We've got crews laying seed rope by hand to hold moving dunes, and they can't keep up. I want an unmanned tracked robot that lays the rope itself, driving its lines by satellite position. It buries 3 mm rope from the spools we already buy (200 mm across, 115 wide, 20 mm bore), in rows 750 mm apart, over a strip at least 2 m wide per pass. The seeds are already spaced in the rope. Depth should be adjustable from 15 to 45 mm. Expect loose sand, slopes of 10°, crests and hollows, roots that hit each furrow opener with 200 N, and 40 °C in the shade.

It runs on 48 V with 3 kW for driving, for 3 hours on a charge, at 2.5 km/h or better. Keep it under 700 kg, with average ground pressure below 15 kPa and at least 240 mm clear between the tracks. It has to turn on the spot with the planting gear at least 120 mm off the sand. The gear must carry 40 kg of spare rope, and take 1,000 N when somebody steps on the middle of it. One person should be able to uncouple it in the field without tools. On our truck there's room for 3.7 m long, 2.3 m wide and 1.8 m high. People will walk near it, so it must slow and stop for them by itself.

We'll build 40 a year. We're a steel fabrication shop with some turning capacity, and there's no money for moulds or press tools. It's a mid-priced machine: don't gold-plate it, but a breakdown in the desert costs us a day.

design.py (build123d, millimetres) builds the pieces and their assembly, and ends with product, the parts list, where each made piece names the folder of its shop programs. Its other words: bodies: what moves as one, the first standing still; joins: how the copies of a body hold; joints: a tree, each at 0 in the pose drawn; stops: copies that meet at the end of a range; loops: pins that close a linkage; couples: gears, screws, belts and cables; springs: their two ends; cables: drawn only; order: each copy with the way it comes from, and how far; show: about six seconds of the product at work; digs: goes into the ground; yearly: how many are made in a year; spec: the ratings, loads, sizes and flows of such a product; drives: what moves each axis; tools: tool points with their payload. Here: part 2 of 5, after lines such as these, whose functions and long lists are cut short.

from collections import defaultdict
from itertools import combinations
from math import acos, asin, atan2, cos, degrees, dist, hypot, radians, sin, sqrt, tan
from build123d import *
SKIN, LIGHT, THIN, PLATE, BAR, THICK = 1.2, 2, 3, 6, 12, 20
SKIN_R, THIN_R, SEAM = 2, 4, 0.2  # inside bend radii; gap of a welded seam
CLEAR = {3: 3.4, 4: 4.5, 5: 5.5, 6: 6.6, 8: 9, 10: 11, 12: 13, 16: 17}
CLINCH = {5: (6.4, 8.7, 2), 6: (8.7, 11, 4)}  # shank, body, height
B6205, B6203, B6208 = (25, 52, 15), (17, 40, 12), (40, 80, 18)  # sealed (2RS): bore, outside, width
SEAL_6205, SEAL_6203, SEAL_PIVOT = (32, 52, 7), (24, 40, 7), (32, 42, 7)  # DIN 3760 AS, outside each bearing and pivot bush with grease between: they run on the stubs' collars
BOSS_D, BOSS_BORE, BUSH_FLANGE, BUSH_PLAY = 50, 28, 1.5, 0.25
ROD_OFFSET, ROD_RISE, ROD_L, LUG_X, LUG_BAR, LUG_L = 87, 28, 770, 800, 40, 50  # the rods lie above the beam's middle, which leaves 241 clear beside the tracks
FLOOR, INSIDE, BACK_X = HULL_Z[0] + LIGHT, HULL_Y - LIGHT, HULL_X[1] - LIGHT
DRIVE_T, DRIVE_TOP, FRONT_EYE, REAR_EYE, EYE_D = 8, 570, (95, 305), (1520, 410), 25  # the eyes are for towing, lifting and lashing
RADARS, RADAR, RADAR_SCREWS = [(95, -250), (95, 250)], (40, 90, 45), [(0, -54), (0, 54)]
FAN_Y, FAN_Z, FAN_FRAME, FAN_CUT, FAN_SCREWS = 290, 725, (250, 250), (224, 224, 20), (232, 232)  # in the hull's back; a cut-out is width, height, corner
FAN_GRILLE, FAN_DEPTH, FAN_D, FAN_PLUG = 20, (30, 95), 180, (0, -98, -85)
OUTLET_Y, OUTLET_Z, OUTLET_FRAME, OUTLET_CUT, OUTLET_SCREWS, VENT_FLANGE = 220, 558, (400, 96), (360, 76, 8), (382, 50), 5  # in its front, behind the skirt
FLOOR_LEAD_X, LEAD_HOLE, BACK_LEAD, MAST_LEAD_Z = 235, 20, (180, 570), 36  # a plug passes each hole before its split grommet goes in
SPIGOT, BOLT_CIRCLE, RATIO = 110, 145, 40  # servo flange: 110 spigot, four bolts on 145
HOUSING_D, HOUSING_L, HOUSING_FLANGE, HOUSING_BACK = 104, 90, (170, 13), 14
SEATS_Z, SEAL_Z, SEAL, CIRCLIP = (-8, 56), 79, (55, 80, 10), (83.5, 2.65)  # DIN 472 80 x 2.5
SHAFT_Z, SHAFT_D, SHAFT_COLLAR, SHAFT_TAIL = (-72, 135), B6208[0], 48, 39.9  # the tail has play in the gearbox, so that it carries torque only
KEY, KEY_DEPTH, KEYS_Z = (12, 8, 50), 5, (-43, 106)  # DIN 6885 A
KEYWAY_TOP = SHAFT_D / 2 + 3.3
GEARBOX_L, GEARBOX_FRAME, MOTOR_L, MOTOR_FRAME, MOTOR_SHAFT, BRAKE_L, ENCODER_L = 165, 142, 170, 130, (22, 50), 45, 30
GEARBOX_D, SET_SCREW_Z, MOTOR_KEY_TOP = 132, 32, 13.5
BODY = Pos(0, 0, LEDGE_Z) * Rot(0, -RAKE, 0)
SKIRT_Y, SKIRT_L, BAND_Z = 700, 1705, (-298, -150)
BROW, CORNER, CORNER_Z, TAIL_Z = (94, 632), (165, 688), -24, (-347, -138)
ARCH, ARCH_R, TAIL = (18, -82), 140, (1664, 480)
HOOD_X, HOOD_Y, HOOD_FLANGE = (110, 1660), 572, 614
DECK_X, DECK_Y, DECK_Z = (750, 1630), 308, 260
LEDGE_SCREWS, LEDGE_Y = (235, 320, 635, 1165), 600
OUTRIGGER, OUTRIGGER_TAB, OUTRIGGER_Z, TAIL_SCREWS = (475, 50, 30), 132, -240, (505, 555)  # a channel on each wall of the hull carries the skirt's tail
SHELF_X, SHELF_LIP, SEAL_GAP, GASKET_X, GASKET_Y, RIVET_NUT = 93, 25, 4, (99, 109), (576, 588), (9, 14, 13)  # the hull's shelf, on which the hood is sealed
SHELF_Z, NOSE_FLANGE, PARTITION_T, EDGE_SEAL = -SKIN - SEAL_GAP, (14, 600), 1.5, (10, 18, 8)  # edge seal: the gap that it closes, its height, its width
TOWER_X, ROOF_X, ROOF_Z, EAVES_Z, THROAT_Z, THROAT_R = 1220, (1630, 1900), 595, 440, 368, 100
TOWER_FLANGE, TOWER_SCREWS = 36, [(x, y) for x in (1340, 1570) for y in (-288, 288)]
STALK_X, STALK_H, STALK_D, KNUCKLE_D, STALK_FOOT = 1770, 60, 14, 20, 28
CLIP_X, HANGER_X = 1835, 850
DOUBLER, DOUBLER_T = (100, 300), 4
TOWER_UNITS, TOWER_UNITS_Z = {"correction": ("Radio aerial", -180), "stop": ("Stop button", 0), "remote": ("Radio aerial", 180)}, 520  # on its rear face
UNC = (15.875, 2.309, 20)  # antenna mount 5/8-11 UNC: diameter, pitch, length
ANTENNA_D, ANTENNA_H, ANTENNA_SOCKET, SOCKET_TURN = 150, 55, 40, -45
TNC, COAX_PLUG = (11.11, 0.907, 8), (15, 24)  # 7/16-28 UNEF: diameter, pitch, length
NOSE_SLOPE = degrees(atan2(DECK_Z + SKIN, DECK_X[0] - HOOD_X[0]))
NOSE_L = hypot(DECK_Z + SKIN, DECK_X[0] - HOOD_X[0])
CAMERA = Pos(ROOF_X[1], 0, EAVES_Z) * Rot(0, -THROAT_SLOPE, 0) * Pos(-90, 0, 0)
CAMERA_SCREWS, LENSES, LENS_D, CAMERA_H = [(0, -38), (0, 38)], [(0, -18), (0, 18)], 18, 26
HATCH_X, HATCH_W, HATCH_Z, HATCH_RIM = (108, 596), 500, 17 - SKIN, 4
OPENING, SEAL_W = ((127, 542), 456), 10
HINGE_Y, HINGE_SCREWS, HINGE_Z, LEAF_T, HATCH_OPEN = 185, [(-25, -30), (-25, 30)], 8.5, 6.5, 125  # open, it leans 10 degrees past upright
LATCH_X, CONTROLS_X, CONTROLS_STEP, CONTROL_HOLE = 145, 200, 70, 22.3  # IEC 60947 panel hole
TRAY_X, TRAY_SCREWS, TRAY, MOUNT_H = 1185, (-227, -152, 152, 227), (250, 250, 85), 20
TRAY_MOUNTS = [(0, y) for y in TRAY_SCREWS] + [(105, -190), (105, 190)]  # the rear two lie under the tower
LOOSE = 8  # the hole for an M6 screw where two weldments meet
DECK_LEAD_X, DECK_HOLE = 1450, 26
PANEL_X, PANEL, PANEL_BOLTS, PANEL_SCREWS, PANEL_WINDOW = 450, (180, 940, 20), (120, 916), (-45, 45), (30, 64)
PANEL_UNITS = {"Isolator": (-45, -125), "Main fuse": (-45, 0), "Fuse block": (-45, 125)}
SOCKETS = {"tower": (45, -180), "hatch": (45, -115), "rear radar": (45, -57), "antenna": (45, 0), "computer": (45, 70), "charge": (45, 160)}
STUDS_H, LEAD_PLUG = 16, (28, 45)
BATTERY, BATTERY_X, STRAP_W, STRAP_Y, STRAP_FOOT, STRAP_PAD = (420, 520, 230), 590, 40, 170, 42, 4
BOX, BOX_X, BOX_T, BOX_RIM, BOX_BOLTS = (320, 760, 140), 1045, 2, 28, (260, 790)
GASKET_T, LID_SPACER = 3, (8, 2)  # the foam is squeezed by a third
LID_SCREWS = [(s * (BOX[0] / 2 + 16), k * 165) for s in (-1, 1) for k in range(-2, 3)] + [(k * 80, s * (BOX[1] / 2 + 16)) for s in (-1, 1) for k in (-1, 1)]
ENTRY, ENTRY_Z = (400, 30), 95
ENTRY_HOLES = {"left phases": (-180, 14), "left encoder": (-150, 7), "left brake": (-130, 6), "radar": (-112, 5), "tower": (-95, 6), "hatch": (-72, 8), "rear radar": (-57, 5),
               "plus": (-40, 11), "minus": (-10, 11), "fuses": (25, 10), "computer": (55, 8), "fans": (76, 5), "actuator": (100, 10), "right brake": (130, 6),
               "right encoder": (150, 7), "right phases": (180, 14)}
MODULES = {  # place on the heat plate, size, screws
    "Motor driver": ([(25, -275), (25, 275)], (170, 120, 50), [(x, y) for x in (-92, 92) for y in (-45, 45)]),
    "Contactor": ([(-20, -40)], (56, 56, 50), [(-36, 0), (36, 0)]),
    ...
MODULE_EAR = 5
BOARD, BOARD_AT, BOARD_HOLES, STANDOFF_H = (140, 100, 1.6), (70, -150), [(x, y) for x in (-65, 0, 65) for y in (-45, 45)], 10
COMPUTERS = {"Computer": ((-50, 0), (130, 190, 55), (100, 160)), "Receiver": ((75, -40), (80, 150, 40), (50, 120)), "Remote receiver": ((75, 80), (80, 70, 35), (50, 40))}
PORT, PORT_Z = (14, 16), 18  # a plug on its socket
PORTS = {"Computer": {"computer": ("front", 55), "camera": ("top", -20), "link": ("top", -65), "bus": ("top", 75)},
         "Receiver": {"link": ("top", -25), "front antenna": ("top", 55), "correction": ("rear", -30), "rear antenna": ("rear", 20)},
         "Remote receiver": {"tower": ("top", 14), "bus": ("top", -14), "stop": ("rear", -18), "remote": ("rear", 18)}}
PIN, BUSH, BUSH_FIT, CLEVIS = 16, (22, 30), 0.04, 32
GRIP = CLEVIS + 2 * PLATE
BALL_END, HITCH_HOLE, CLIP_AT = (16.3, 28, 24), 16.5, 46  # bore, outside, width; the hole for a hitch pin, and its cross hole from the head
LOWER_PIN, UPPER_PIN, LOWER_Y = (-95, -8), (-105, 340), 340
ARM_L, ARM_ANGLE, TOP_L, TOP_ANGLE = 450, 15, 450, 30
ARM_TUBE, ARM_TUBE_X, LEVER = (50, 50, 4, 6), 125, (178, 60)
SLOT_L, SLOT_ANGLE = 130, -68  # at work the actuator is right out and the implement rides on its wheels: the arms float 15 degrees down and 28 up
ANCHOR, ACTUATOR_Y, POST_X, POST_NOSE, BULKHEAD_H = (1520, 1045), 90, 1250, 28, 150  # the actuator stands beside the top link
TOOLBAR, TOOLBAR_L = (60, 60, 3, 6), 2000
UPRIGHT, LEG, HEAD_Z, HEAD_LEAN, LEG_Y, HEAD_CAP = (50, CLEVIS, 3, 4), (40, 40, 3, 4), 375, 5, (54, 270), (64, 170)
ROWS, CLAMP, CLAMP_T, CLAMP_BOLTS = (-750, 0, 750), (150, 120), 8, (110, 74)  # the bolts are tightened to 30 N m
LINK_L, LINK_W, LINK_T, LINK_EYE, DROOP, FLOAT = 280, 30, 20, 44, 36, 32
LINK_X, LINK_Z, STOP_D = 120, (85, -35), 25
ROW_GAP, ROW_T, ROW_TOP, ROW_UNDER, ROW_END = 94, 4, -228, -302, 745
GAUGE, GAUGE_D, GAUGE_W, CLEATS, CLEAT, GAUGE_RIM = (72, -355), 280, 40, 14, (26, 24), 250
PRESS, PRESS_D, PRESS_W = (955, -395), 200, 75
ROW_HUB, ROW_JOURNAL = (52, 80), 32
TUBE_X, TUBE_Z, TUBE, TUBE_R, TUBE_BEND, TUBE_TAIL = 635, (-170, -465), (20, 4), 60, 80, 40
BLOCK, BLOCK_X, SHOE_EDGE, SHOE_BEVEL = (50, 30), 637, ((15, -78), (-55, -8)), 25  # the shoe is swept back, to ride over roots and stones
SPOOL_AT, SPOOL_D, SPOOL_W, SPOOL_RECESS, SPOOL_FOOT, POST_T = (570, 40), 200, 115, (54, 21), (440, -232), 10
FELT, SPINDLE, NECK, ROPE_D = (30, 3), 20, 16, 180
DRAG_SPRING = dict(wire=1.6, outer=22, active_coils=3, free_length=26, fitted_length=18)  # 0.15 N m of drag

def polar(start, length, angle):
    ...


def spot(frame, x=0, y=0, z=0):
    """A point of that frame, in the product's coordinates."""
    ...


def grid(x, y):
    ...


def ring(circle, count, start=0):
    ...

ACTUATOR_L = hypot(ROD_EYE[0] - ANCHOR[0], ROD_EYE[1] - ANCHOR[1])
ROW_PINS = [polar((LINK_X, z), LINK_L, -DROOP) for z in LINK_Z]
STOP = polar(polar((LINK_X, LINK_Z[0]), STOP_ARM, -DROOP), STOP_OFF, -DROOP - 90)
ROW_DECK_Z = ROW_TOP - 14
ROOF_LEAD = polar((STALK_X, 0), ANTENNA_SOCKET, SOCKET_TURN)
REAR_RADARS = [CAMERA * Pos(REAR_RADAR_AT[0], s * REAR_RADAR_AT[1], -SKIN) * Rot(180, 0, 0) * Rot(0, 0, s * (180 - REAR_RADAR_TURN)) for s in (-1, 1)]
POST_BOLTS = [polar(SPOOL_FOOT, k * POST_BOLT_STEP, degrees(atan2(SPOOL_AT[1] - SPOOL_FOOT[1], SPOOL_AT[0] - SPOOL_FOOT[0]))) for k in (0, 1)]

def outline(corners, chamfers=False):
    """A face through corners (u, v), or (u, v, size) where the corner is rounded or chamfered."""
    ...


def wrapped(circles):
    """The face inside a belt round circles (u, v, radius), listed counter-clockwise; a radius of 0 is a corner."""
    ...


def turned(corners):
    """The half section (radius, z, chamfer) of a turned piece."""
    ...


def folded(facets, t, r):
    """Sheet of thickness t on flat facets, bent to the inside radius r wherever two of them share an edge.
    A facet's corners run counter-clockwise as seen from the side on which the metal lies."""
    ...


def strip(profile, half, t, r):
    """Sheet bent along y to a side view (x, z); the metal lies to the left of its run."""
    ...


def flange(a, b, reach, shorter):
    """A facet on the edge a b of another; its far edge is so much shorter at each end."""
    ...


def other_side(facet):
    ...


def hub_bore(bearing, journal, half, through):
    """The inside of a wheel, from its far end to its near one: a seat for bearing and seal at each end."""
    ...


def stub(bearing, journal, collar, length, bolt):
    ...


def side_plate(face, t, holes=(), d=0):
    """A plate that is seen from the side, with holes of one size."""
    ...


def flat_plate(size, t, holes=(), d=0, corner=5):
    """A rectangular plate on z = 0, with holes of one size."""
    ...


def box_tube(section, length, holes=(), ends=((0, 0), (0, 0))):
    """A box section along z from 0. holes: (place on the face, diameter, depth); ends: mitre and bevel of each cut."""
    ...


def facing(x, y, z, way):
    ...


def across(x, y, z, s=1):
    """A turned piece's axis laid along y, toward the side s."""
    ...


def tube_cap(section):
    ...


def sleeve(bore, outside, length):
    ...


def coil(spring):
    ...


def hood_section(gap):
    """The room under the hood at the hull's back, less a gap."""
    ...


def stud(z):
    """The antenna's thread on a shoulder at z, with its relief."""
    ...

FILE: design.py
def make_antenna_stalk():
    r, knuckle, foot = STALK_D / 2, KNUCKLE_D / 2, STALK_FOOT / 2
    waists = [corner for low, high in ((14, 26), (36, STALK_H - 6)) for corner in ((knuckle, low), (r, low), (r, high), (knuckle, high))]
    with BuildPart() as stalk:
        revolve(turned([(0, -22), (8, -22, 1.5), (8, -3.15), (6.5, -3.15), (6.5, 0), (foot, 0), (foot, 3), (knuckle, 12), *waists, (knuckle, STALK_H), *stud(STALK_H)]), Axis.Z)
    return stalk.part


def make_service_panel():
    half, rim = PANEL[0] / 2, PANEL[2]
    with BuildPart() as panel:
        add(strip([(half, rim), (half, 0), (-half, 0), (-half, rim)], PANEL[1] / 2, BOX_T, 3))
        with BuildSketch():
            with Locations(*SOCKETS.values()):
                Circle(CONTROL_HOLE / 2)
            with Locations(*PANEL_UNITS.values()):
                RectangleRounded(*PANEL_WINDOW, 4)
                with Locations(*[(0, y) for y in PANEL_SCREWS]):
                    Circle(CLEAR[5] / 2)
            with Locations(*grid(*PANEL_BOLTS)):
                Circle(LOOSE / 2)
        extrude(amount=-BOX_T, mode=Mode.SUBTRACT)
    return panel.part


# ======== skirt, hood, tower and hatch

def on_plane(a, b, c, x=None, y=None, z=None):
    """The point with two coordinates given that lies in the plane through a, b and c."""
    n, known = tuple((Vector(b) - Vector(a)).cross(Vector(c) - Vector(a))), [x, y, z]
    free = known.index(None)
    known[free] = a[free] - sum(n[k] * (known[k] - a[k]) for k in range(3) if k != free) / n[free]
    return tuple(known)


# the creases of the skirt's left side
CHIN, BROW_END, LEDGE_START = (0, -SKIRT_Y, BAND_Z[1]), (BROW[0], -BROW[1], 0), (CORNER[0], -CORNER[1], 0)
BAND_START, BAND_END = on_plane(CHIN, BROW_END, LEDGE_START, y=-SKIRT_Y, z=CORNER_Z), (SKIRT_L, -SKIRT_Y, TAIL_Z[1])
LEDGE_END = on_plane(LEDGE_START, BAND_START, BAND_END, x=TAIL[0], z=0)
LEDGE_SEAM, LEDGE_INSIDE = on_plane(CHIN, BROW_END, LEDGE_START, x=HOOD_X[0] - 1.5, z=0), HOOD_Y + 2.5


def across_middle(low, high):
    """The facet between a crease's two ends on the left and their like on the right."""
    return [low, high, *other_side([low, high])]


def make_skirt_front():
    edge = (LEDGE_SEAM[0] - SEAM, LEDGE_SEAM[1] + SEAM, 0)
    with BuildPart() as skirt:
        add(folded([across_middle(a, b) for a, b in (((0, -SKIRT_Y, BAND_Z[0]), CHIN), (CHIN, BROW_END), (BROW_END, edge))], SKIN, SKIN_R))
    return skirt.part


def make_skirt_left():
    band = [(0, -SKIRT_Y, BAND_Z[0]), (SKIRT_L, -SKIRT_Y, TAIL_Z[0]), BAND_END, BAND_START, CHIN]
    bevel = [BAND_START, BAND_END, LEDGE_END, LEDGE_START]
    ledge = [LEDGE_START, LEDGE_END, (TAIL[0], -LEDGE_INSIDE, 0), (LEDGE_SEAM[0], -LEDGE_INSIDE, 0), LEDGE_SEAM]
    with BuildPart() as skirt:
        add(folded([band, bevel, ledge], SKIN, SKIN_R))
        with BuildSketch(Plane.XZ.offset(SKIRT_Y)):  # the arch over the track
            add(outline([(ARCH[0], TAIL_Z[0] - 20), (SKIRT_L, TAIL_Z[0] - 20), (SKIRT_L, TAIL_Z[0] + 1), (*ARCH, ARCH_R)]))
        extrude(amount=2 * SKIN, both=True, mode=Mode.SUBTRACT)
        with Locations(*[(x, -LEDGE_Y) for x in LEDGE_SCREWS]):
            Hole(LOOSE / 2)
    return skirt.part


def mirrored(piece):
    with BuildPart() as other:
        add(mirror(piece, Plane.XZ, mode=Mode.PRIVATE))
    return other.part


def make_skirt_right():
    return mirrored(make_skirt_left())


def corner_plane(s):
    """The middle of the facet at the left (-1) or right (1) front corner of the skirt."""
    a, b, c = (Vector(x, -s * y, z) for x, y, z in (CHIN, BAND_START, BROW_END))
    normal = (b - a).cross(c - a).normalized()
    return Plane(a - normal * s * SKIN / 2, x_dir=b - a, z_dir=normal)


def make_skirt_corner():
    corners = [corner_plane(-1).to_local_coords(Vector(p)) for p in (CHIN, BAND_START, LEDGE_START, BROW_END)]
    with BuildPart() as corner:
        with BuildSketch():
            Polygon(*[(p.X, p.Y) for p in corners], align=None)
            offset(amount=-SEAM / 4, kind=Kind.INTERSECTION)
        extrude(amount=SKIN / 2, both=True)
    return corner.part


def make_skirt_tail_left():
    band = [(SKIRT_L, -SKIRT_Y, TAIL_Z[0] + 1), (SKIRT_L, -TAIL[1], TAIL_Z[0] + 1), (SKIRT_L, -TAIL[1], TAIL_Z[1]), BAND_END]
    with BuildPart() as tail:
        add(folded([band, [BAND_END, band[2], (TAIL[0], -TAIL[1], 0), LEDGE_END]], SKIN, SKIN_R))
        with Locations(*[facing(SKIRT_L + SKIN, -y, OUTRIGGER_Z, (1, 0, 0)) for y in TAIL_SCREWS]):
            Hole(LOOSE / 2, SKIN)
    return tail.part


def make_skirt_tail_right():
    return mirrored(make_skirt_tail_left())


def make_hood():
    top = [(DECK_X[0], -DECK_Y, DECK_Z), (DECK_X[1], -DECK_Y, DECK_Z)]
    foot = [(x, -HOOD_Y, -SKIN) for x in HOOD_X]
    side, rim = [*foot, *top[::-1]], [*[(x, -HOOD_FLANGE, -SKIN) for x in HOOD_X], *foot[::-1]]
    with BuildPart() as hood:
        add(folded([across_middle(*top), side, rim, other_side(side), other_side(rim)], SKIN, SKIN_R))
        with Locations(*[(x, s * LEDGE_Y) for x in LEDGE_SCREWS for s in (-1, 1)], *TOWER_SCREWS):
            Hole(LOOSE / 2)
        with Locations(*[(TRAY_X + x, y) for x, y in TRAY_MOUNTS], (HANGER_X, 0)):
            Hole(CLEAR[6] / 2)
        with Locations((DECK_LEAD_X, 0)):
            Hole(DECK_HOLE / 2)
    return hood.part


HINGE_HOLES = [(HATCH_X[1] + x, s * HINGE_Y + y) for s in (-1, 1) for x, y in HINGE_SCREWS]


def make_nose():
    (front, back), width = OPENING
    reach, y = NOSE_FLANGE[0], HOOD_Y - SEAM
    slope = [(0, -y, 0), (NOSE_L - SEAM, -DECK_Y + SEAM, 0), (NOSE_L - SEAM, DECK_Y - SEAM, 0), (0, y, 0)]
    half = [spot(Rot(0, NOSE_SLOPE, 0), -u, v) for u, v in ((0, y), (1, y + 1), (1, NOSE_FLANGE[1]), (reach, NOSE_FLANGE[1]))]  # it lies on the gasket, under the skirt
    with BuildPart() as nose:
        add(folded([slope, half + other_side(half)], SKIN, SKIN_R))
        with BuildSketch():
            with Locations(((front + back) / 2, 0)):
                RectangleRounded(back - front, width, 15)
            with Locations(*HINGE_HOLES):
                Circle(CLEAR[5] / 2)
        extrude(amount=SKIN, mode=Mode.SUBTRACT)
    return nose.part


BACK_L = hypot(HOOD_X[1] - DECK_X[1], DECK_Z + SKIN)
BACK = BODY * Pos(DECK_X[1], 0, DECK_Z) * Rot(0, degrees(atan2(DECK_Z + SKIN, HOOD_X[1] - DECK_X[1])), 0)


def make_hood_back():
    slot, arch = GRIP / 2 + 6, ACTUATOR_Y + 125  # the ways of top link and actuator
    half = [(SEAM, -DECK_Y + SEAM), (BACK_L - 4, -HOOD_Y + 5), (BACK_L - 4, -arch, 5), (BACK_L - 60, -arch, 10), (BACK_L - 60, -slot, 5), (BACK_L - 150, -slot, 10)]
    with BuildPart() as back:
        with BuildSketch():
            add(outline([*half, *[(c[0], -c[1], *c[2:]) for c in half[::-1]]]))
        extrude(amount=SKIN)
    return back.part


TOWER_FOOT = DECK_Z + SKIN
TOWER_PLACES = {name: facing(ROOF_X[1] + SKIN, y, TOWER_UNITS_Z, (1, 0, 0)) for name, (_, y) in TOWER_UNITS.items()}
TOWER_SIDE = [(TOWER_X, TOWER_FOOT), (ROOF_X[0], ROOF_Z), (ROOF_X[1], ROOF_Z), (ROOF_X[1], EAVES_Z), (DECK_X[1], THROAT_Z), (DECK_X[1], TOWER_FOOT)]


def make_tower_roof():
    with BuildPart() as roof:
        add(strip(TOWER_SIDE[:4], DECK_Y, SKIN, SKIN_R))
        with Locations((STALK_X, 0, ROOF_Z + SKIN)):
            Hole(CLEAR[16] / 2, SKIN)
        with Locations((CLIP_X, 0, ROOF_Z + SKIN)):
            Hole(CLEAR[6] / 2, SKIN)
        with Locations((*ROOF_LEAD, ROOF_Z + SKIN)):
            Hole(LEAD_HOLE / 2, SKIN)
        with Locations(*TOWER_PLACES.values()):
            Hole(CONTROL_HOLE / 2, SKIN)
    return roof.part


def make_roof_doubler():
    with BuildPart() as doubler:
        add(flat_plate(DOUBLER, DOUBLER_T, [(0, 0)], CLEAR[16], 20))
        with Locations((ROOF_LEAD[0] - STALK_X, ROOF_LEAD[1])):
            Hole(LEAD_HOLE / 2)
    return doubler.part


def make_tower_throat():
    with BuildPart() as throat:
        add(strip(TOWER_SIDE[3:], DECK_Y, SKIN, THROAT_R - SKIN))
        with Locations(CAMERA):
            with Locations(*CAMERA_SCREWS):
                Hole(CLEAR[5] / 2, SKIN)
            with Locations(*LENSES):
                Hole(LENS_D / 2 + 0.5, SKIN)
        with Locations(*REAR_RADARS):
            Hole(CONTROL_HOLE / 2, SKIN)
            with Locations(*RADAR_SCREWS):
                Hole(CLEAR[5] / 2, SKIN)
    return throat.part


def make_tower_left():
    z, y = TOWER_FOOT + SKIN, -DECK_Y
    front = TOWER_X + SKIN * (ROOF_X[0] - TOWER_X) / (ROOF_Z - TOWER_FOOT)
    wall = [(x, y, h) for x, h in [(DECK_X[1], z), *TOWER_SIDE[4:0:-1], (front, z)]]
    foot = [(DECK_X[1], y, z), (front, y, z), (front + TOWER_FLANGE, y + TOWER_FLANGE, z), (DECK_X[1] - 10, y + TOWER_FLANGE, z)]
    with BuildPart() as side:
        add(folded([wall, foot], SKIN, SKIN_R))
        with BuildSketch(Plane.XZ.offset(DECK_Y)):  # the round of the throat
            add(outline([(DECK_X[1] - 20, z + 10), (DECK_X[1], z + 10), (*TOWER_SIDE[4], THROAT_R), TOWER_SIDE[3], (DECK_X[1] - 20, EAVES_Z)]))
        extrude(amount=SKIN)
        with Locations(*[(x, y, z) for x, y in TOWER_SCREWS if y < 0]):
            Hole(CLINCH[6][0] / 2, SKIN)
    return side.part


def make_tower_right():
    return mirrored(make_tower_left())


CONTROLS = {"Stop button": (CONTROLS_X, -CONTROLS_STEP), "Start button": (CONTROLS_X, 0), "Selector": (CONTROLS_X, CONTROLS_STEP)}


def make_hatch():
    front, back, y = HATCH_X[0] + SKIN, HATCH_X[1], HATCH_W / 2 - SKIN
    top = [(front, -y, HATCH_Z), (back, -y, HATCH_Z), (back, y, HATCH_Z), (front, y, HATCH_Z)]
    rims = [flange(a, b, (0, 0, HATCH_RIM - HATCH_Z), SEAM) for a, b in (top[:2], top[2:], (top[3], top[0]))]
    with BuildPart() as hatch:
        add(folded([top, *rims], SKIN, SKIN_R))
        with Locations((LATCH_X, 0), *CONTROLS.values()):
            Hole(CONTROL_HOLE / 2)
        with Locations(*HINGE_HOLES):
            Hole(CLEAR[5] / 2)
    return hatch.part


def make_computer_tray():
    half, rim, deep = TRAY[1] / 2, TRAY_SCREWS[-1] + 18, TRAY[2]
    with BuildPart() as tray:
        add(Rot(0, 0, 90) * strip([(-rim, deep), (-half, deep), (-half, 0), (half, 0), (half, deep), (rim, deep)][::-1], TRAY[0] / 2, BOX_T, 3))
        with Locations(*TRAY_MOUNTS):
            Hole(CLEAR[6] / 2)
        with Locations(*[(at[0] + x, at[1] + y) for at, _, screws in COMPUTERS.values() for x, y in grid(*screws)[::3]]):
            Hole(CLEAR[5] / 2)
    return tray.part


# ======== power box

LID, BOX_WALL = (BOX[0] + 2 * BOX_RIM, BOX[1] + 2 * BOX_RIM), BOX[2] - THIN
ENTRY_PLANE = Plane((-BOX[0] / 2 - BOX_T / 2, 0, ENTRY_Z), x_dir=(0, 1, 0), z_dir=(-1, 0, 0))


def make_power_box():
    """A channel that runs on past the box's ends, so that its screws lie outside the sealed room."""
    x = BOX[0] / 2
    with BuildPart() as box:
        add(strip([(x, BOX_WALL), (x, BOX_T), (-x, BOX_T), (-x, BOX_WALL)], LID[1] / 2, BOX_T, 3))
        with Locations(*grid(*BOX_BOLTS)):
            Hole(CLINCH[6][0] / 2)
        with BuildSketch(ENTRY_PLANE):
            RectangleRounded(*ENTRY, 8)
        extrude(amount=2 * BOX_T, both=True, mode=Mode.SUBTRACT)
    return box.part


def make_box_end():
    x = BOX[0] / 2
    return side_plate(outline([(-x, BOX_T, 3), (x, BOX_T, 3), (x, BOX_WALL), (-x, BOX_WALL)]), BOX_T)


def box_frame(t, hole):
    with BuildPart() as frame:
        with BuildSketch():
            RectangleRounded(*LID, 10)
            RectangleRounded(*BOX[:2], 3, mode=Mode.SUBTRACT)
            with Locations(*LID_SCREWS):
                Circle(hole / 2, mode=Mode.SUBTRACT)
        extrude(amount=t)
    return frame.part


def make_box_rim():
    return box_frame(THIN, CLINCH[5][0])


def make_box_gasket():
    return box_frame(GASKET_T, LID_SPACER[0])


def make_box_lid():
    return flat_plate(LID, THIN, LID_SCREWS, CLEAR[5], 10)


MODULE_SCREWS = {name: [[(at[0] + x, at[1] + y) for x, y in screws] for at in places] for name, (places, _, screws) in MODULES.items()}
BOARD_SCREWS = [(BOARD_AT[0] + x, BOARD_AT[1] + y) for x, y in BOARD_HOLES]


def make_heat_plate():
    with BuildPart() as plate:
        with BuildSketch():
            RectangleRounded(BOX[0] - 16, BOX[1] - 16, 8)
        extrude(amount=PLATE)
        with Locations(*[at for places in MODULE_SCREWS.values() for screws in places for at in screws]):
            Hole(2.5)
        with Locations(*BOARD_SCREWS):
            Hole(1.5)
    return plate.part


def make_controller_board():
    return flat_plate(BOARD[:2], BOARD[2], BOARD_HOLES, 3.2, 0)


# ======== hitch

def make_lift_arm():
    with BuildPart() as arm:
        with BuildSketch(Plane.XZ):
            add(wrapped([(0, 0, 42), (ARM_L, 0, 24)]))
            Circle(BOSS_D / 2 + SEAM, mode=Mode.SUBTRACT)
            with Locations((ARM_L, 0)):
                Circle(BALL_END[1] / 2, mode=Mode.SUBTRACT)
        extrude(amount=BAR / 2, both=True)
    return arm.part


ARM_TUBE_L = 2 * LOWER_Y - BAR


def make_lift_tube():
    return box_tube(ARM_TUBE, ARM_TUBE_L, [(facing(0, -ARM_TUBE[1] / 2, 100, (0, -1, 0)), 6, ARM_TUBE[2] + 2)])  # vent


def make_lever_lug():
    half, corner = ARM_TUBE[0] / 2, ARM_TUBE[3]
    with BuildPart() as lug:
        with BuildSketch(Plane.XZ):
            add(wrapped([(ARM_TUBE_X - half + corner, -half, 0), (*polar(LEVER, SLOT_L, SLOT_ANGLE), 24), (*LEVER, 24), (ARM_TUBE_X - half + corner, half, 0)]))
            with Locations((ARM_TUBE_X, 0)):
                Rectangle(*ARM_TUBE[:2], mode=Mode.SUBTRACT)
            with Locations(polar(LEVER, SLOT_L / 2, SLOT_ANGLE)):
                SlotOverall(SLOT_L + PIN, HITCH_HOLE, rotation=SLOT_ANGLE, mode=Mode.SUBTRACT)
        extrude(amount=PLATE / 2, both=True)
    return lug.part


def make_link():
    with BuildPart() as bar:
        with BuildSketch(Plane.XZ) as section:
            Rectangle(LINK_L, LINK_W, align=(Align.MIN, Align.CENTER))
            with Locations((0, 0), (LINK_L, 0)):
                Circle(LINK_EYE / 2)
            fillet([v for v in section.vertices() if abs(abs(v.Y) - LINK_W / 2) < 1e-3], 30)
            with Locations((0, 0), (LINK_L, 0)):
                Circle(BUSH[0] / 2, mode=Mode.SUBTRACT)
        extrude(amount=LINK_T / 2, both=True)
    return bar.part


PIN_FLOAT = 1  # takes up the scatter of a welded fork
CLIP_GROOVE = (12, GRIP + PIN_FLOAT, 1.5)  # DIN 6799 12: diameter, from the head, width


def make_pivot_pin():
    r, (root, start, wide) = PIN / 2 - 0.03, CLIP_GROOVE
    with BuildPart() as pin:
        revolve(turned([(0, -start - wide - 5), (r, -start - wide - 5, 1.5), (r, -start - wide), (root / 2, -start - wide), (root / 2, -start), (r, -start),
                        (r, 0), (12, 0), (12, 5, 1), (0, 5)]), Axis.Z)
    return pin.part


def make_toolbar():
    return box_tube(TOOLBAR, TOOLBAR_L, [(facing(0, -TOOLBAR[1] / 2, 60, (0, -1, 0)), 6, TOOLBAR[2] + 2)])  # vent


def make_toolbar_cap():
    return tube_cap(TOOLBAR)


HEAD_RISE = HEAD_Z - TOOLBAR[1] / 2
HEAD_X = -HEAD_RISE * tan(radians(HEAD_LEAN))
UPRIGHT_L, UPRIGHT_ENDS = hypot(HEAD_X, HEAD_RISE), ((-HEAD_LEAN, 0),) * 2
LEG_SPLAY = degrees(atan2(LEG_Y[1] - LEG_Y[0], UPRIGHT_L))
LEG_L = hypot(LEG_Y[1] - LEG_Y[0], UPRIGHT_L)
LEG_MITRE = -degrees(atan2(tan(radians(HEAD_LEAN)), cos(radians(LEG_SPLAY))))


def make_headstock_upright():
    return box_tube(UPRIGHT, UPRIGHT_L, [(facing(UPRIGHT[0] / 2, 0, 60, (1, 0, 0)), 5, UPRIGHT[2] + 2)], UPRIGHT_ENDS)  # vent


def leg_ends(s):
    return ((LEG_MITRE, -s * LEG_SPLAY),) * 2


def headstock_leg(s):
    return box_tube(LEG, LEG_L, [(facing(LEG[0] / 2, 0, 60, (1, 0, 0)), 5, LEG[2] + 2)], leg_ends(s))  # vent


def make_headstock_leg_left():
    return headstock_leg(-1)


def make_headstock_leg_right():
    return headstock_leg(1)


def make_headstock_cap():
    return flat_plate(HEAD_CAP, PLATE)


def make_top_lug():
    x, z = HEAD_X + 18 - UPPER_PIN[0], HEAD_Z - UPPER_PIN[1]
    return side_plate(wrapped([(0, 0, 30), (x + 6, z - 80, 0), (x, z - 4, 0)]), PLATE, [(0, 0)], HITCH_HOLE)


LOWER_LUG_TOP = TOOLBAR[1] / 2 - 6


def make_lower_lug():
    (x, z), face = LOWER_PIN, -TOOLBAR[0] / 2
    return side_plate(outline([(face, -LOWER_LUG_TOP), (face, LOWER_LUG_TOP), (x - 24, LOWER_LUG_TOP), (x - 24, z - 26, 22)]), PLATE, [LOWER_PIN], HITCH_HOLE)


LUG_COVER = (78, GRIP + 6)


def make_lug_cover():
    with BuildPart() as cover:
        add(flat_plate(LUG_COVER, PLATE, corner=2))
        with BuildSketch():
            with Locations((-LUG_COVER[0] / 2, 0)):  # the lowered lift arm passes here
                RectangleRounded(40, 2 * BAR, 4)
        extrude(amount=PLATE, mode=Mode.SUBTRACT)
    return cover.part


# ======== row unit

def make_clamp_plate():
    return flat_plate(CLAMP[::-1], CLAMP_T, grid(*CLAMP_BOLTS[::-1]), CLEAR[12])


def make_clamp_cheek():
    x, low, top = TOOLBAR[0] / 2 + CLAMP_T, -CLAMP[1] / 2, LINK_Z[0] + 36
    back, nose = LINK_X + 48, STOP[0] + 28
    with BuildPart() as cheek:
        with BuildSketch(Plane.XZ):
            add(outline([(x, low), (back, low, 30), (nose, STOP[1] - 14, 20), (nose, STOP[1] + 18, 20), (back, -low, 30), (back, top, 45), (x + 34, top, 36), (x, -low)]))
            with Locations(*[(LINK_X, z) for z in LINK_Z]):
                Circle(PIN / 2, mode=Mode.SUBTRACT)
            with Locations(STOP):
                Circle(STOP_D / 2 + 0.1, mode=Mode.SUBTRACT)
        extrude(amount=PLATE / 2, both=True)
    return cheek.part


def make_float_stop():
    with BuildPart() as stop:
        Cylinder(STOP_D / 2, GRIP)
    return stop.part


def make_row_side():
    (gx, gz), (px, pz) = GAUGE, PRESS
    edge = [(gx - 48, gz - 4, 30), (gx + 22, gz - 52, 30), (205, ROW_UNDER, 50), (615, ROW_UNDER, 50), (785, pz - 45, 50), (px + 40, pz - 36, 36), (px + 40, pz + 44, 36),
            (835, pz + 28, 30), (ROW_END, ROW_UNDER + 8), (ROW_END, ROW_TOP, 4), (520, ROW_TOP, 15), (492, -138, 34), (418, -138, 34), (398, ROW_TOP, 15), (120, ROW_TOP, 25)]
    return side_plate(outline(edge), ROW_T, [GAUGE, PRESS, *POST_BOLTS], CLEAR[10])


SPACERS, SPACER_H = [(215, ROW_TOP - 2), (432, -148), (ROW_END - 8, ROW_TOP - 2)], 50


def make_row_spacer():
    return flat_plate((SPACER_H, ROW_GAP), PLATE, corner=0)


def make_row_deck():
    return flat_plate((130, ROW_GAP), PLATE, corner=0)

def make_row_ear():
    x = ROW_PINS[0][0]
    return side_plate(wrapped([(*ROW_PINS[0], 30), (x - 36, ROW_DECK_Z, 0), (x + 44, ROW_DECK_Z, 0)]), PLATE, ROW_PINS, PIN)


BLOCK_Z = ROW_TOP - 3 - BLOCK[1] / 2


def make_tube_block():
    with BuildPart() as block:
        Box(BLOCK[0], ROW_GAP, BLOCK[1])
        with Locations((TUBE_X - BLOCK_X, 0, 0)):
            Hole(TUBE[0] / 2 + 0.25)
        with Locations(facing(-BLOCK[0] / 2, 0, 0, (-1, 0, 0))):
            Hole(5, BLOCK[0] / 2)
    return block.part


def make_rope_tube():
    with BuildPart() as tube:
        with BuildLine(Plane.XZ) as path:
            Line((0, TUBE_Z[0] - TUBE_Z[1]), (0, 0))
            bend = JernArc((0, 0), (0, -1), TUBE_R, TUBE_BEND)
            Line(bend @ 1, bend @ 1 + (bend % 1) * TUBE_TAIL)
        with BuildSketch(Plane.XY.offset(TUBE_Z[0] - TUBE_Z[1])):
            Circle(TUBE[0] / 2)
            Circle(TUBE[0] / 2 - TUBE[1], mode=Mode.SUBTRACT)
        sweep(path=path.wire())
    return tube.part


def shoe_blank():
    r, (tip, brow) = TUBE[0] / 2, SHOE_EDGE
    heel = polar((TUBE_R, 0), TUBE_R + r, 180 + TUBE_BEND - 10)
    with BuildPart() as blank:
        with BuildSketch():
            with BuildLine():
                Polyline((-r, 0), (-r, 14), brow, tip, (heel[0], tip[1]), heel)
                RadiusArc(heel, (-r, 0), TUBE_R + r)
            make_face()
        extrude(amount=PLATE / 2, both=True)
    return blank.part


def make_furrow_shoe():
    tip, brow = SHOE_EDGE
    way, run = (Vector(tip) - Vector(brow)).normalized(), (PLATE - 1) / 2 / tan(radians(SHOE_BEVEL))
    with BuildPart() as shoe:
        add(shoe_blank())
        with BuildSketch(Plane(brow, x_dir=(-way.Y, way.X, 0), z_dir=way)):  # the cutting edge, ground from both sides
            for s in (-1, 1):
                add(outline([(0, s * 0.5), (run, s * PLATE / 2), (0, s * PLATE / 2)]))
        extrude(amount=120, both=True, mode=Mode.SUBTRACT)
    return shoe.part


def make_row_hub():
    r, half = ROW_HUB[0] / 2, ROW_HUB[1] / 2
    with BuildPart() as hub:
        revolve(turned([(r, -half, 1), (r, half, 1), *hub_bore(B6203, ROW_JOURNAL, half, 34)]), Axis.Z)
    return hub.part


def make_row_stub():
    return stub(B6203, ROW_JOURNAL, SEAL_6203[0], ROW_GAP / 2, 10)


def make_cleat_disc():
    tip, root, half = GAUGE_D / 2 - LIGHT, GAUGE_RIM / 2 + 2, CLEAT[0] / 2
    web, cleats = [], []
    for k in range(CLEATS):
        at = lambda r, v, z=0: spot(Rot(0, 0, k * 360 / CLEATS), r, v, z)
        web += [at(root, -half), at(tip, -half), at(tip, half), at(root, half)]
        cleats.append([at(tip, half), at(tip, -half), at(tip, -half, -CLEAT[1]), at(tip, half, -CLEAT[1])])
    with BuildPart() as disc:
        add(folded([web, *cleats], LIGHT, SKIN_R))
        Hole(ROW_HUB[0] / 2 + SEAM)
    return disc.part


def rolled_rim(d, t, width):
    with BuildPart() as rim:
        with BuildSketch():
            Circle(d / 2)
            Circle(d / 2 - t, mode=Mode.SUBTRACT)
        extrude(amount=width / 2, both=True)
    return rim.part


def make_gauge_rim():
    return rolled_rim(GAUGE_RIM, LIGHT, GAUGE_W)


def make_press_rim():
    return rolled_rim(PRESS_D, LIGHT, PRESS_W)


def make_press_web():
    with BuildPart() as web:
        with BuildSketch():
            Circle(PRESS_D / 2 - LIGHT - SEAM)
            Circle(ROW_HUB[0] / 2 + SEAM, mode=Mode.SUBTRACT)
            with PolarLocations(62, 5):
                Circle(24, mode=Mode.SUBTRACT)
        extrude(amount=THIN / 2, both=True)
    return web.part


def make_spool_post():
    with BuildPart() as post:
        with BuildSketch(Plane.XZ):
            add(wrapped([(*SPOOL_FOOT, 13), (*SPOOL_AT, 13)]))
            with Locations(SPOOL_AT, *POST_BOLTS):
                Circle(20)
                Circle(CLEAR[10] / 2, mode=Mode.SUBTRACT)
        extrude(amount=POST_T / 2, both=True)
    return post.part


SPOOL_HUB = SPOOL_W - 2 * SPOOL_RECESS[1]
HUB_FACES = [DRAG_SPRING["fitted_length"] + THIN + FELT[1] + z for z in (0, SPOOL_HUB)]  # from the post: spring, washer, felt, spool
SPINDLE_Z = (-POST_T - 15, HUB_FACES[1] + FELT[1], HUB_FACES[1] + FELT[1] + 15)


def make_spindle():
    """Its step keeps spring, washer and felt on when the spool is off; the knob seats on its shoulder, so the drag needs no setting."""
    r, neck, (back, shoulder, tip), (step, end) = SPINDLE / 2, NECK / 2, SPINDLE_Z, (HUB_FACES[0] + 3, HUB_FACES[1] - 2)
    with BuildPart() as spindle:
        revolve(turned([(0, back), (5, back, 1), (5, -3), (3.9, -3), (3.9, 0), (neck, 0), (neck, step), (r, step), (r, end, 1.5), (neck, end), (neck, shoulder, 0.5),
                        (3.9, shoulder), (3.9, shoulder + 3), (5, shoulder + 3), (5, tip, 1), (0, tip)]), Axis.Z)
        with Locations(across(0, 0, sum(HUB_FACES) / 2)):  # for a tommy bar
            Hole(3)
    return spindle.part


def make_drag_felt():
    return sleeve(NECK + 0.5, *FELT)


def make_drag_spring():
    return coil(DRAG_SPRING)


# ======== standard parts

HEX = {5: (8, 3.5, 4.7, 6.2), 6: (10, 4, 5.2, 7), 8: (13, 5.3, 6.8, 9.2), 10: (16, 6.4, 8.4, 11.4), 12: (18, 7.5, 10.8, 14.4), 16: (24, 10, 14.8, 19.6)}  # flats, head, nut, lock nut
UP, DOWN = (Align.CENTER, Align.CENTER, Align.MIN), (Align.CENTER, Align.CENTER, Align.MAX)


def make_hex_bolt(d, length):
    with BuildPart() as bolt:
        with BuildSketch():
            RegularPolygon(HEX[d][0] / 2, 6, major_radius=False)
        extrude(amount=HEX[d][1])
        Cylinder(d / 2, length, align=DOWN)
    return bolt.part


def make_socket_screw(d, length, head, high, button=False):
    with BuildPart() as screw:
        Cylinder(head / 2, high, align=UP)
        if button:
            fillet(screw.edges().sort_by(Axis.Z)[-1], high * 0.8)
        Cylinder(d / 2, length, align=DOWN)
        with BuildSketch(Plane.XY.offset(high)):
            RegularPolygon(d * (0.3 if button else 0.4), 6, major_radius=False)
        extrude(amount=-high * 0.55, mode=Mode.SUBTRACT)
    return screw.part


def make_set_screw():
    return revolved([(0, -6), (3, -6, 1), (3, 0), (1.6, 0), (1.6, -2), (0, -2)])


def make_thin_nut(d):
    with BuildPart() as nut:
        with BuildSketch():
            RegularPolygon(HEX[d][0] / 2, 6, major_radius=False)
            Circle(d / 2, mode=Mode.SUBTRACT)
        extrude(amount=d / 2)
    return nut.part


def make_nut(d, lock=False):
    with BuildPart() as nut:
        with BuildSketch():
            RegularPolygon(HEX[d][0] / 2, 6, major_radius=False)
        extrude(amount=HEX[d][2])
        if lock:
            Cylinder(HEX[d][0] * 0.46, HEX[d][3], align=UP)
        Hole(d / 2)
    return nut.part


def revolved(corners):
    with BuildPart() as piece:
        revolve(turned(corners), Axis.Z)
    return piece.part


def make_clinch_nut(d):
    shank, body, high = CLINCH[d]
    return revolved([(d / 2, -0.9), (shank / 2, -0.9), (shank / 2, 0), (body / 2, 0), (body / 2, high), (d / 2, high)])


def make_inner_ring(bearing):
    return sleeve(bearing[0], bearing[0] + 0.32 * (bearing[1] - bearing[0]), bearing[2])


def make_outer_ring(bearing):
    return sleeve(bearing[0] + 0.32 * (bearing[1] - bearing[0]) + 0.2, bearing[1], bearing[2])


def make_flanged_bush():
    r = (BOSS_BORE + BUSH_FIT) / 2
    return revolved([(12.53, -20), (r, -20, 0.5), (r, 0), (17.5, 0), (17.5, BUSH_FLANGE), (12.53, BUSH_FLANGE)])


def make_e_clip():
    with BuildPart() as clip:
        with BuildSketch():
            Circle(11.5)
            Circle(CLIP_GROOVE[0] / 2, mode=Mode.SUBTRACT)
            Rectangle(12, 10.2, align=(Align.MIN, Align.CENTER), mode=Mode.SUBTRACT)
        extrude(amount=1.3)
    return clip.part


def make_hitch_pin():
    r, length = PIN / 2 - 0.03, CLIP_AT + 16
    with BuildPart() as pin:
        revolve(turned([(0, -length), (r - 3, -length), (r, 8 - length), (r, 0), (13, 0), (13, 8, 1.5), (0, 8)]), Axis.Z)
        with Locations(facing(0, 0, -CLIP_AT, (1, 0, 0))):
            Hole(1.75)
    return pin.part


def make_r_clip():
    wire, loop, slope = 3, 6, 35
    over = (PIN + wire) / 2 - 0.03
    with BuildPart() as clip:
        with BuildLine() as path:
            bow = CenterArc((0, 0), over, slope, 180 - 2 * slope)
            lead_in = JernArc(bow @ 0, -(bow % 0), wire, 90)
            Line(lead_in @ 1, lead_in @ 1 + (lead_in % 1) * 6)
            waist = JernArc(bow @ 1, bow % 1, wire, -90)
            rise = Line(waist @ 1, waist @ 1 + (waist % 1) * (loop * (1 + cos(radians(slope))) - (waist @ 1).Y) / sin(radians(slope)))
            eye = JernArc(rise @ 1, rise % 1, loop, 180 + slope)
            Line(eye @ 1, (22, 0))
        with BuildSketch(Plane.YZ.offset(22)):
            Circle(wire / 2)
        sweep(path=path.wire())
    return clip.part


def make_ball_end():
    bore, race, half = BALL_END[0] / 2, (BALL_END[1] + BUSH_FIT) / 2, BALL_END[2] / 2
    return revolved([(bore, -half, 0.8), (10, -half), (12, -BAR / 2), (race, -BAR / 2, 0.5), (race, BAR / 2, 0.5), (12, BAR / 2), (10, half), (bore, half, 0.8)])


def make_top_link():
    """A turnbuckle along x, with a lock nut and a ball end on each spindle."""
    with BuildPart() as bar:
        with BuildSketch(Plane.YZ):
            Circle(8)
        extrude(amount=TOP_L)
        for start, length in ((50, 8), (60, TOP_L - 120), (TOP_L - 58, 8)):
            with BuildSketch(Plane.YZ.offset(start)):
                RegularPolygon(12, 6, major_radius=False)
            extrude(amount=length)
        with Locations(*[across(x, 0, 0) for x in (0, TOP_L)]):
            Cylinder(20, 18)
            Cylinder(12, BUSH[1])
            Hole(BALL_END[0] / 2)
    return bar.part


def make_rivet_nut():
    body, length, head = RIVET_NUT
    return revolved([(3, -length), (body / 2, -length), (body / 2, 0), (head / 2, 0), (head / 2, SEAL_GAP), (3, SEAL_GAP)])


def make_circlip():
    with BuildPart() as clip:
        with BuildSketch():
            Circle(CIRCLIP[0] / 2)
            Circle(35.5, mode=Mode.SUBTRACT)
            Rectangle(50, 22, align=(Align.MIN, Align.CENTER), mode=Mode.SUBTRACT)
        extrude(amount=2.5)
    return clip.part


def make_key():
    with BuildPart() as key:
        with BuildSketch():
            SlotOverall(KEY[2], KEY[0])
        extrude(amount=KEY[1])
    return key.part


def make_rod():
    return revolved([(0, -ROD_L), (6, -ROD_L, 0.6), (6, 0, 0.6), (0, 0)])


def make_standoff():
    with BuildPart() as standoff:
        with BuildSketch():
            RegularPolygon(2.75, 6, major_radius=False)
        extrude(amount=STANDOFF_H)
        Cylinder(1.5, 5, align=DOWN)
        with Locations((0, 0, STANDOFF_H)):
            Hole(1.5, 7)
    return standoff.part


def make_grommet(hole, sheet, bore):
    r = hole / 2
    return revolved([(bore / 2, -sheet - 1.5), (r + 1.2, -sheet - 1.5), (r + 1.2, -sheet), (r, -sheet), (r, 0), (r + 2, 0), (r + 2, 1.5), (bore / 2, 1.5)])



def make_gearbox_case():
    """Along z, from the motor's flange at 0 to the drive plate."""
    with BuildPart() as case:
        Cylinder(GEARBOX_D / 2, GEARBOX_L, align=UP)
        for z, frame in ((0, MOTOR_FRAME), (GEARBOX_L - 24, GEARBOX_FRAME)):
            with BuildSketch(Plane.XY.offset(z)):
                RectangleRounded(frame, frame, 14)
            extrude(amount=24)
        revolve(turned([(0, 0), (SPIGOT / 2, 0), (SPIGOT / 2, 6), (21, 6), (21, 50), (56, 50), (56, 125), (33, 125), (33, GEARBOX_L - 7), (SPIGOT / 2, GEARBOX_L - 7),
                        (SPIGOT / 2, GEARBOX_L), (0, GEARBOX_L)]), Axis.Z, mode=Mode.SUBTRACT)
        for z, d in ((0, 8), (GEARBOX_L, 10)):
            with Locations(*[(x, y, z) for x, y in ring(BOLT_CIRCLE, 4, 45)]):
                Hole(d / 2, 22)
        with Locations(facing(GEARBOX_D / 2, 0, SET_SCREW_Z, (1, 0, 0))):  # the way to the input's set screw
            Hole(4, GEARBOX_D / 2)
    return case.part


def keyway(radius, width, z, length):
    return Solid.make_box(radius, width, length, Plane((0, -width / 2, z)))


def make_gearbox_input():
    with BuildPart() as sun:
        revolve(turned([(MOTOR_SHAFT[0] / 2, 8), (20.9, 8), (20.9, 54), (10, 54), (10, 84), (0, 84), (0, 52), (MOTOR_SHAFT[0] / 2, 52)]), Axis.Z)
        add(keyway(13.8, 6, 8, 44), mode=Mode.SUBTRACT)
        with Locations(facing(21, 0, SET_SCREW_Z, (1, 0, 0))):
            Hole(3, 8)
    return sun.part


def make_gearbox_output():
    floor, mouth = GEARBOX_L + DRIVE_T + SHAFT_Z[0] - 2, GEARBOX_L + DRIVE_T - HOUSING_BACK - 3
    with BuildPart() as carrier:
        revolve(turned([(0, 85), (10.5, 85), (10.5, 60), (55, 60), (55, 124), (32.9, 124), (32.9, mouth), (SHAFT_D / 2 + 0.01, mouth, 1), (SHAFT_D / 2 + 0.01, floor), (0, floor)]), Axis.Z)
        add(keyway(KEYWAY_TOP, KEY[0], floor, mouth - floor), mode=Mode.SUBTRACT)
    return carrier.part


def make_motor_stator():
    """Along z, with its flange face at 0 and its plug toward +x."""
    with BuildPart() as stator:
        with BuildSketch():
            RectangleRounded(MOTOR_FRAME, MOTOR_FRAME, 14)
        extrude(amount=-12)
        with BuildSketch():
            RegularPolygon(MOTOR_FRAME / 2 - 4, 8, major_radius=False, rotation=22.5)
        extrude(amount=-MOTOR_L)
        Cylinder(SPIGOT / 2, 5, align=UP)
        with Locations((MOTOR_FRAME / 2, 0, -MOTOR_L + 45)):
            Box(40, 46, 56)
        revolve(turned([(0, 5), (12.6, 5), (12.6, -25), (36, -25), (36, -MOTOR_L + 22), (12.6, -MOTOR_L + 22), (12.6, -MOTOR_L), (0, -MOTOR_L)]), Axis.Z, mode=Mode.SUBTRACT)
        with Locations(*ring(BOLT_CIRCLE, 4, 45)):
            Hole(CLEAR[8] / 2)
    return stator.part


def make_motor_rotor():
    brake, tail = -MOTOR_L - 6, -MOTOR_L - BRAKE_L - 20
    with BuildPart() as rotor:
        revolve(turned([(0, MOTOR_SHAFT[1]), (MOTOR_SHAFT[0] / 2, MOTOR_SHAFT[1], 1), (MOTOR_SHAFT[0] / 2, 5), (12.5, 5), (12.5, -26), (35.3, -26), (35.3, -MOTOR_L + 23), (12.5, -MOTOR_L + 23),
                        (12.5, brake), (42, brake), (42, brake - 8), (4, brake - 8), (4, tail), (0, tail)]), Axis.Z)
        add(keyway(MOTOR_KEY_TOP, 6, 12, 34))
    return rotor.part


def make_motor_brake():
    with BuildPart() as brake:
        revolve(turned([(43, 0), (54, 0), (54, -BRAKE_L, 2), (6, -BRAKE_L), (6, -14.3), (43, -14.3)]), Axis.Z)
        with Locations((58, 0, -BRAKE_L / 2)):
            Box(16, 16, 16)
        with Locations(Rot(0, 0, 30) * facing(50, 0, -BRAKE_L / 2 - 6, (1, 0, 0))):  # the hand release
            Cylinder(4, 60, align=UP)
            with Locations((0, 0, 50)):
                Cylinder(8, 26, align=UP)
    return brake.part


def make_motor_encoder():
    with BuildPart() as encoder:
        revolve(turned([(4.1, 0), (30, 0), (30, -ENCODER_L, 2), (0, -ENCODER_L), (0, -22), (4.1, -22)]), Axis.Z)
        with Locations((34, 0, -ENCODER_L / 2)):
            Box(16, 16, 16)
    return encoder.part


ACTUATOR_TUBE = 350


def make_actuator_case():
    """Along x from its rear eye; the motor lies beside the screw."""
    with BuildPart() as case:
        with BuildSketch(Plane.XZ):
            add(wrapped([(0, 0, 16), (50, -16, 0), (50, 16, 0)]))
            Circle(PIN / 2, mode=Mode.SUBTRACT)
        extrude(amount=BUSH[1] / 2, both=True)
        with BuildSketch(Plane.YZ.offset(50)):
            with Locations((36, 0)):
                SlotCenterToCenter(72, 72)
        extrude(amount=50)
        with BuildSketch(Plane.YZ.offset(100)):
            Circle(26)
            Circle(15.1, mode=Mode.SUBTRACT)
        extrude(amount=ACTUATOR_TUBE - 100)
        with BuildSketch(Plane.YZ.offset(100)):
            with Locations((72, 0)):
                Circle(34)
        extrude(amount=130)
    return case.part


def make_actuator_rod():
    with BuildPart() as rod:
        with BuildSketch(Plane.YZ):
            Circle(15)
        extrude(amount=140 - ACTUATOR_L)
        with BuildSketch(Plane.XZ):
            Circle(17)
        extrude(amount=BUSH[1] / 2 + 0.5, both=True)
        with Locations(Plane.XZ):
            Hole(PIN / 2)
    return rod.part


BATTERY_POSTS = {"plus": (-150, -60), "minus": (-150, 60), "charge": (-90, 90)}


def make_battery():
    with BuildPart() as battery:
        Box(*BATTERY, align=UP)
        fillet(battery.edges().filter_by(Axis.Y), 8)
        with Locations(*[(*at, BATTERY[2]) for at in BATTERY_POSTS.values()]):
            Cylinder(12, 16, align=UP)
    return battery.part


def make_module(name):
    """A potted unit on a base plate with two or four ears."""
    _, size, screws = MODULES[name]
    with BuildPart() as module:
        with BuildSketch():
            RectangleRounded(2 * screws[-1][0] + 14, size[1], 4)
        extrude(amount=MODULE_EAR)
        with BuildSketch():
            RectangleRounded(size[0], size[1] - 2, 6)
        extrude(amount=size[2])
        with Locations(*screws):
            Hole(CLEAR[5] / 2)
    return module.part


def port(name, way):
    (face, y), size = PORTS[name][way], COMPUTERS[name][1]
    s = 1 if face == "rear" else -1
    return Pos(0, y, size[2]) if face == "top" else facing(s * size[0] / 2, y, PORT_Z, (s, 0, 0))


def make_computer(name):
    _, size, screws = COMPUTERS[name]
    with BuildPart() as case:
        with BuildSketch():
            RectangleRounded(*size[:2], 6)
        extrude(amount=size[2])
        with Locations((0, 0, size[2])):
            with GridLocations(12, 0, size[0] // 12 - 1, 1):
                Box(6, size[1], 12, mode=Mode.SUBTRACT)
        with Locations(*grid(*screws)[::3]):
            Hole(2.5, 10)
        with Locations(*[port(name, way) for way in PORTS[name]]):
            Cylinder(PORT[0] / 2, 2 * PORT[1])
    return case.part


def make_cable_entry():
    with BuildPart() as entry:
        with BuildSketch():
            RectangleRounded(*ENTRY, 8)
        extrude(amount=BOX_T / 2, both=True)
        with BuildSketch(Plane.XY.offset(BOX_T / 2), Plane.XY.offset(-BOX_T / 2 - 4)):
            RectangleRounded(ENTRY[0] + 4, ENTRY[1] + 4, 10)
        extrude(amount=4)
        for y, d in ENTRY_HOLES.values():
            with Locations((y, 0)):
                Hole(d / 2 + 0.25)
    return entry.part


def make_antenna():
    r = ANTENNA_D / 2
    with BuildPart() as antenna:
        with BuildSketch(Plane.XZ):
            with BuildLine():
                Polyline((0, ANTENNA_H), (0, UNC[2] + 3), (UNC[0] / 2, UNC[2] + 3), (UNC[0] / 2, 0), (22, 0), (26, 10), (r - 4, 24), (r, 28), (r, 32))
                Spline((r, 32), (r - 16, 45), (0, ANTENNA_H), tangents=((0, 1), (-1, 0)))
            make_face()
        revolve(axis=Axis.Z)
        with Locations((ANTENNA_SOCKET, 0)):
            Cylinder(TNC[0] / 2, 20, align=UP)
    return antenna.part


def make_coax_plug():
    r, length = COAX_PLUG[0] / 2, COAX_PLUG[1] - TNC[2]
    return revolved([(TNC[0] / 2, -TNC[2]), (r, -TNC[2], 0.5), (r, 4, 1), (4.5, 4), (4, length), (0, length), (0, 0), (TNC[0] / 2, 0)])


def panel_unit(head, body=42):
    """A 22 mm panel unit: its head (radius, z) stands on the panel at z = 0."""
    return revolved([(0, -body), (10, -body, 1), (10, -14), (11, -14), (11, 0), *head])


def make_stop_button():
    return panel_unit([(15, 0), (15, 10), (9, 10), (9, 22), (20, 24), (20, 32, 3), (12, 37), (0, 38)])


def make_start_button():
    return panel_unit([(15, 0), (15, 9, 2), (11, 9), (11, 14, 1), (0, 14)])


def make_selector():
    with BuildPart() as switch:
        add(panel_unit([(15, 0), (15, 10, 2), (0, 10)]))
        with BuildSketch(Plane.XY.offset(10)):
            SlotOverall(26, 9)
        extrude(amount=20)
    return switch.part


def panel_block(width, knob=False):
    """A unit that is screwed onto the service panel, with its studs through a window."""
    with BuildPart() as block:
        Box(width, 110, 5, align=UP)
        Box(width - 2, 70, 32, align=UP)
        Box(PANEL_WINDOW[0] - 4, PANEL_WINDOW[1] - 4, STUDS_H, align=DOWN)
        if knob:
            Cylinder(24, 40, align=UP)
            with BuildSketch(Plane.XY.offset(40)):
                SlotOverall(52, 10)
            extrude(amount=16)
        with Locations(*[(0, y) for y in PANEL_SCREWS]):
            Hole(CLEAR[5] / 2)
    return block.part


def make_charge_socket():
    return panel_unit([(20, 0), (20, 4), (17, 4), (17, 24, 2), (0, 24)])


SOCKET_H = 15


def make_lead_socket():
    return panel_unit([(15, 0), (15, 4), (11, 4), (11, SOCKET_H, 0.5), (0, SOCKET_H)])


def make_lead_plug():
    r, length = LEAD_PLUG[0] / 2, LEAD_PLUG[1] - 10
    return revolved([(11, -10), (r, -10, 1), (r, 6, 1), (10, 6), (10, 24), (6, length), (0, length), (0, 0), (11, 0)])


def make_coax_coupler():
    r = TNC[0] / 2
    return revolved([(0, -14 - SOCKET_H), (r, -14 - SOCKET_H), (r, -14), (11, -14), (11, 0), (15, 0), (15, 4), (r, 4), (r, SOCKET_H), (0, SOCKET_H)])


def make_radio_aerial():
    return panel_unit([(32, 0), (32, 8), (26, 28, 5), (0, 30)])


def make_radar(tilt=0):
    """It looks toward -x, tilted away from the sheet that it hangs under. Its lead leaves by the stem, and the screws in its ears keep its aim."""
    with BuildPart() as radar:
        with BuildSketch():
            RectangleRounded(*RADAR[:2], 8)
        extrude(amount=RADAR[2])
        if tilt:
            split(bisect_by=Plane((-RADAR[0] / 2, 0, MODULE_EAR), z_dir=(cos(radians(tilt)), 0, -sin(radians(tilt)))))
        with BuildSketch():
            SlotCenterToCenter(dist(*RADAR_SCREWS), 20, rotation=90)
        extrude(amount=MODULE_EAR)
        add(panel_unit([(0, 0)]))
        with Locations(*RADAR_SCREWS):
            Hole(CLEAR[5] / 2)
    return radar.part


def vent(frame, cut, screws, front, back):
    """A louvred box that stands through its cut-out from -back to front, on a flange outside the wall."""
    w, h, r = cut[0] - 1, cut[1] - 1, cut[2]
    with BuildPart() as box:
        add(flat_plate(frame, VENT_FLANGE, grid(*screws), CLEAR[5], 6))
        with BuildSketch(Plane.XY.offset(-back)):
            RectangleRounded(w, h, r)
        extrude(amount=back + front)
        with BuildSketch(Plane.XY.offset(-back)):
            RectangleRounded(w - 6, h - 6, r - 3)
        extrude(amount=back + front - 3, mode=Mode.SUBTRACT)
        with BuildSketch(Plane.XY.offset(front)):
            with GridLocations(w / 2 - 8, 12, 2, int(h - 8) // 12):
                Rectangle(w / 2 - 16, 9)
        extrude(amount=-3, mode=Mode.SUBTRACT)
    return box.part


def make_filter_fan():
    (box, end), r, (x, y, z) = FAN_DEPTH, FAN_D / 2, FAN_PLUG
    with BuildPart() as fan:
        add(vent(FAN_FRAME, FAN_CUT, FAN_SCREWS, FAN_GRILLE, box))
        with BuildSketch(Plane.XY.offset(-box)):
            RectangleRounded(FAN_CUT[0] - 1, FAN_CUT[1] - 1, FAN_CUT[2])
            Circle(r - 3, mode=Mode.SUBTRACT)
        extrude(amount=3)
        with BuildSketch(Plane.XY.offset(-box)):
            Circle(r)
            Circle(r - 3, mode=Mode.SUBTRACT)
        extrude(amount=box - end)
        with BuildSketch(Plane.XY.offset(-end)):
            Circle(36)
            with PolarLocations(r - 29, 7):
                Rectangle(54, 4)
        extrude(amount=40)
        with Locations((x, y, z)):
            Box(30, 20, 30, align=UP)
    return fan.part


def make_air_outlet():
    return vent(OUTLET_FRAME, OUTLET_CUT, OUTLET_SCREWS, VENT_FLANGE + 3, 20)


def make_panel_nut():
    with BuildPart() as nut:
        with BuildSketch():
            RegularPolygon(13, 6, major_radius=False)
            Circle(11, mode=Mode.SUBTRACT)
        extrude(amount=4)
    return nut.part


LATCH_DEPTH = HATCH_Z + SKIN


def make_latch_body():
    return revolved([(6.1, 1 - LATCH_DEPTH), (11, 1 - LATCH_DEPTH), (11, 0), (15, 0), (15, 5, 2), (6.1, 5)])


def make_latch_knob():
    with BuildPart() as knob:
        revolve(turned([(0, -LATCH_DEPTH), (6, -LATCH_DEPTH), (6, 5.2), (11, 5.2), (11, 8, 1), (6, 9), (6, 24), (0, 24)]), Axis.Z)
        with BuildSketch(Plane.XY.offset(24)):  # a finger hooks under each end
            SlotOverall(52, 13)
        extrude(amount=9)
        fillet(knob.edges().group_by(Axis.Z)[-1], 3)
        with Locations((0, 0, -LATCH_DEPTH)):
            Box(8, 8, 2.8, align=DOWN)
            Hole(2.5, 10)
    return knob.part


def make_latch_cam():
    """Its leading edge is bent down to a ramp, which draws the hatch 3 mm onto its seal."""
    with BuildPart() as cam:
        with BuildSketch(Plane.YZ):
            add(outline([(-10, 0), (-10, -3), (5, -3), (17, -6.2), (17, -3.2), (5, 0)]))
        extrude(amount=40, both=True)
        with BuildSketch():
            add(wrapped([(0, 0, 9), (-24, 8.5, 8), (-24, 0, 8)]))
            Rectangle(8.1, 8.1, mode=Mode.SUBTRACT)
        extrude(amount=-10, mode=Mode.INTERSECT)
    return cam.part


def hinge_leaf(s, knuckles):
    """About the y axis: the lower (-1) or upper (1) leaf of a friction hinge."""
    middle = s * (HINGE_Z - SKIN - LEAF_T / 2)
    with BuildPart() as leaf:
        with Locations((-22, 0, middle)):
            Box(30, 84, LEAF_T)
        for y, length in knuckles:
            with BuildSketch(Plane.XZ.offset(-y)):
                Circle(6.5)
                with Locations((-5, middle)):
                    Rectangle(8, LEAF_T)
            extrude(amount=length / 2, both=True)
        with Locations(*HINGE_SCREWS):
            Hole(2.5)
    return leaf.part


def make_hinge_base():
    return hinge_leaf(-1, [(-31, 22), (31, 22)])


def make_hinge_leaf():
    return hinge_leaf(1, [(0, 39.6)])


def make_hatch_seal():
    (front, back), width = OPENING
    with BuildPart() as seal:
        with BuildSketch():
            with Locations(((front + back) / 2, 0)):
                RectangleRounded(back - front + 2 * SEAL_W, width + 2 * SEAL_W, 15 + SEAL_W)
                RectangleRounded(back - front, width, 15, mode=Mode.SUBTRACT)
        extrude(amount=HATCH_Z - SKIN)
    return seal.part


def make_hull_gasket():
    with BuildPart() as gasket:
        with BuildSketch():
            for x, y, mode in zip(GASKET_X, GASKET_Y[::-1], (Mode.ADD, Mode.SUBTRACT)):
                with Locations((x, 0)):
                    Rectangle(BACK_X - x, 2 * y, align=(Align.MIN, Align.CENTER), mode=mode)
        extrude(amount=SEAL_GAP)
    return gasket.part


def make_edge_seal():
    gap, high, wide = EDGE_SEAL
    with BuildPart() as seal:
        with BuildSketch(Plane.XY.offset(PARTITION_T / 2)):
            add(hood_section(0))
            add(hood_section(high), mode=Mode.SUBTRACT)
        extrude(amount=wide / 2, both=True)
        extrude(hood_section(gap), PARTITION_T, dir=(0, 0, 1), mode=Mode.SUBTRACT)
    return seal.part


def make_rubber_mount():
    return revolved([(0, -MOUNT_H - 12), (3, -MOUNT_H - 12), (3, -MOUNT_H), (12.5, -MOUNT_H), (12.5, 0), (3, 0), (3, -10), (0, -10)])
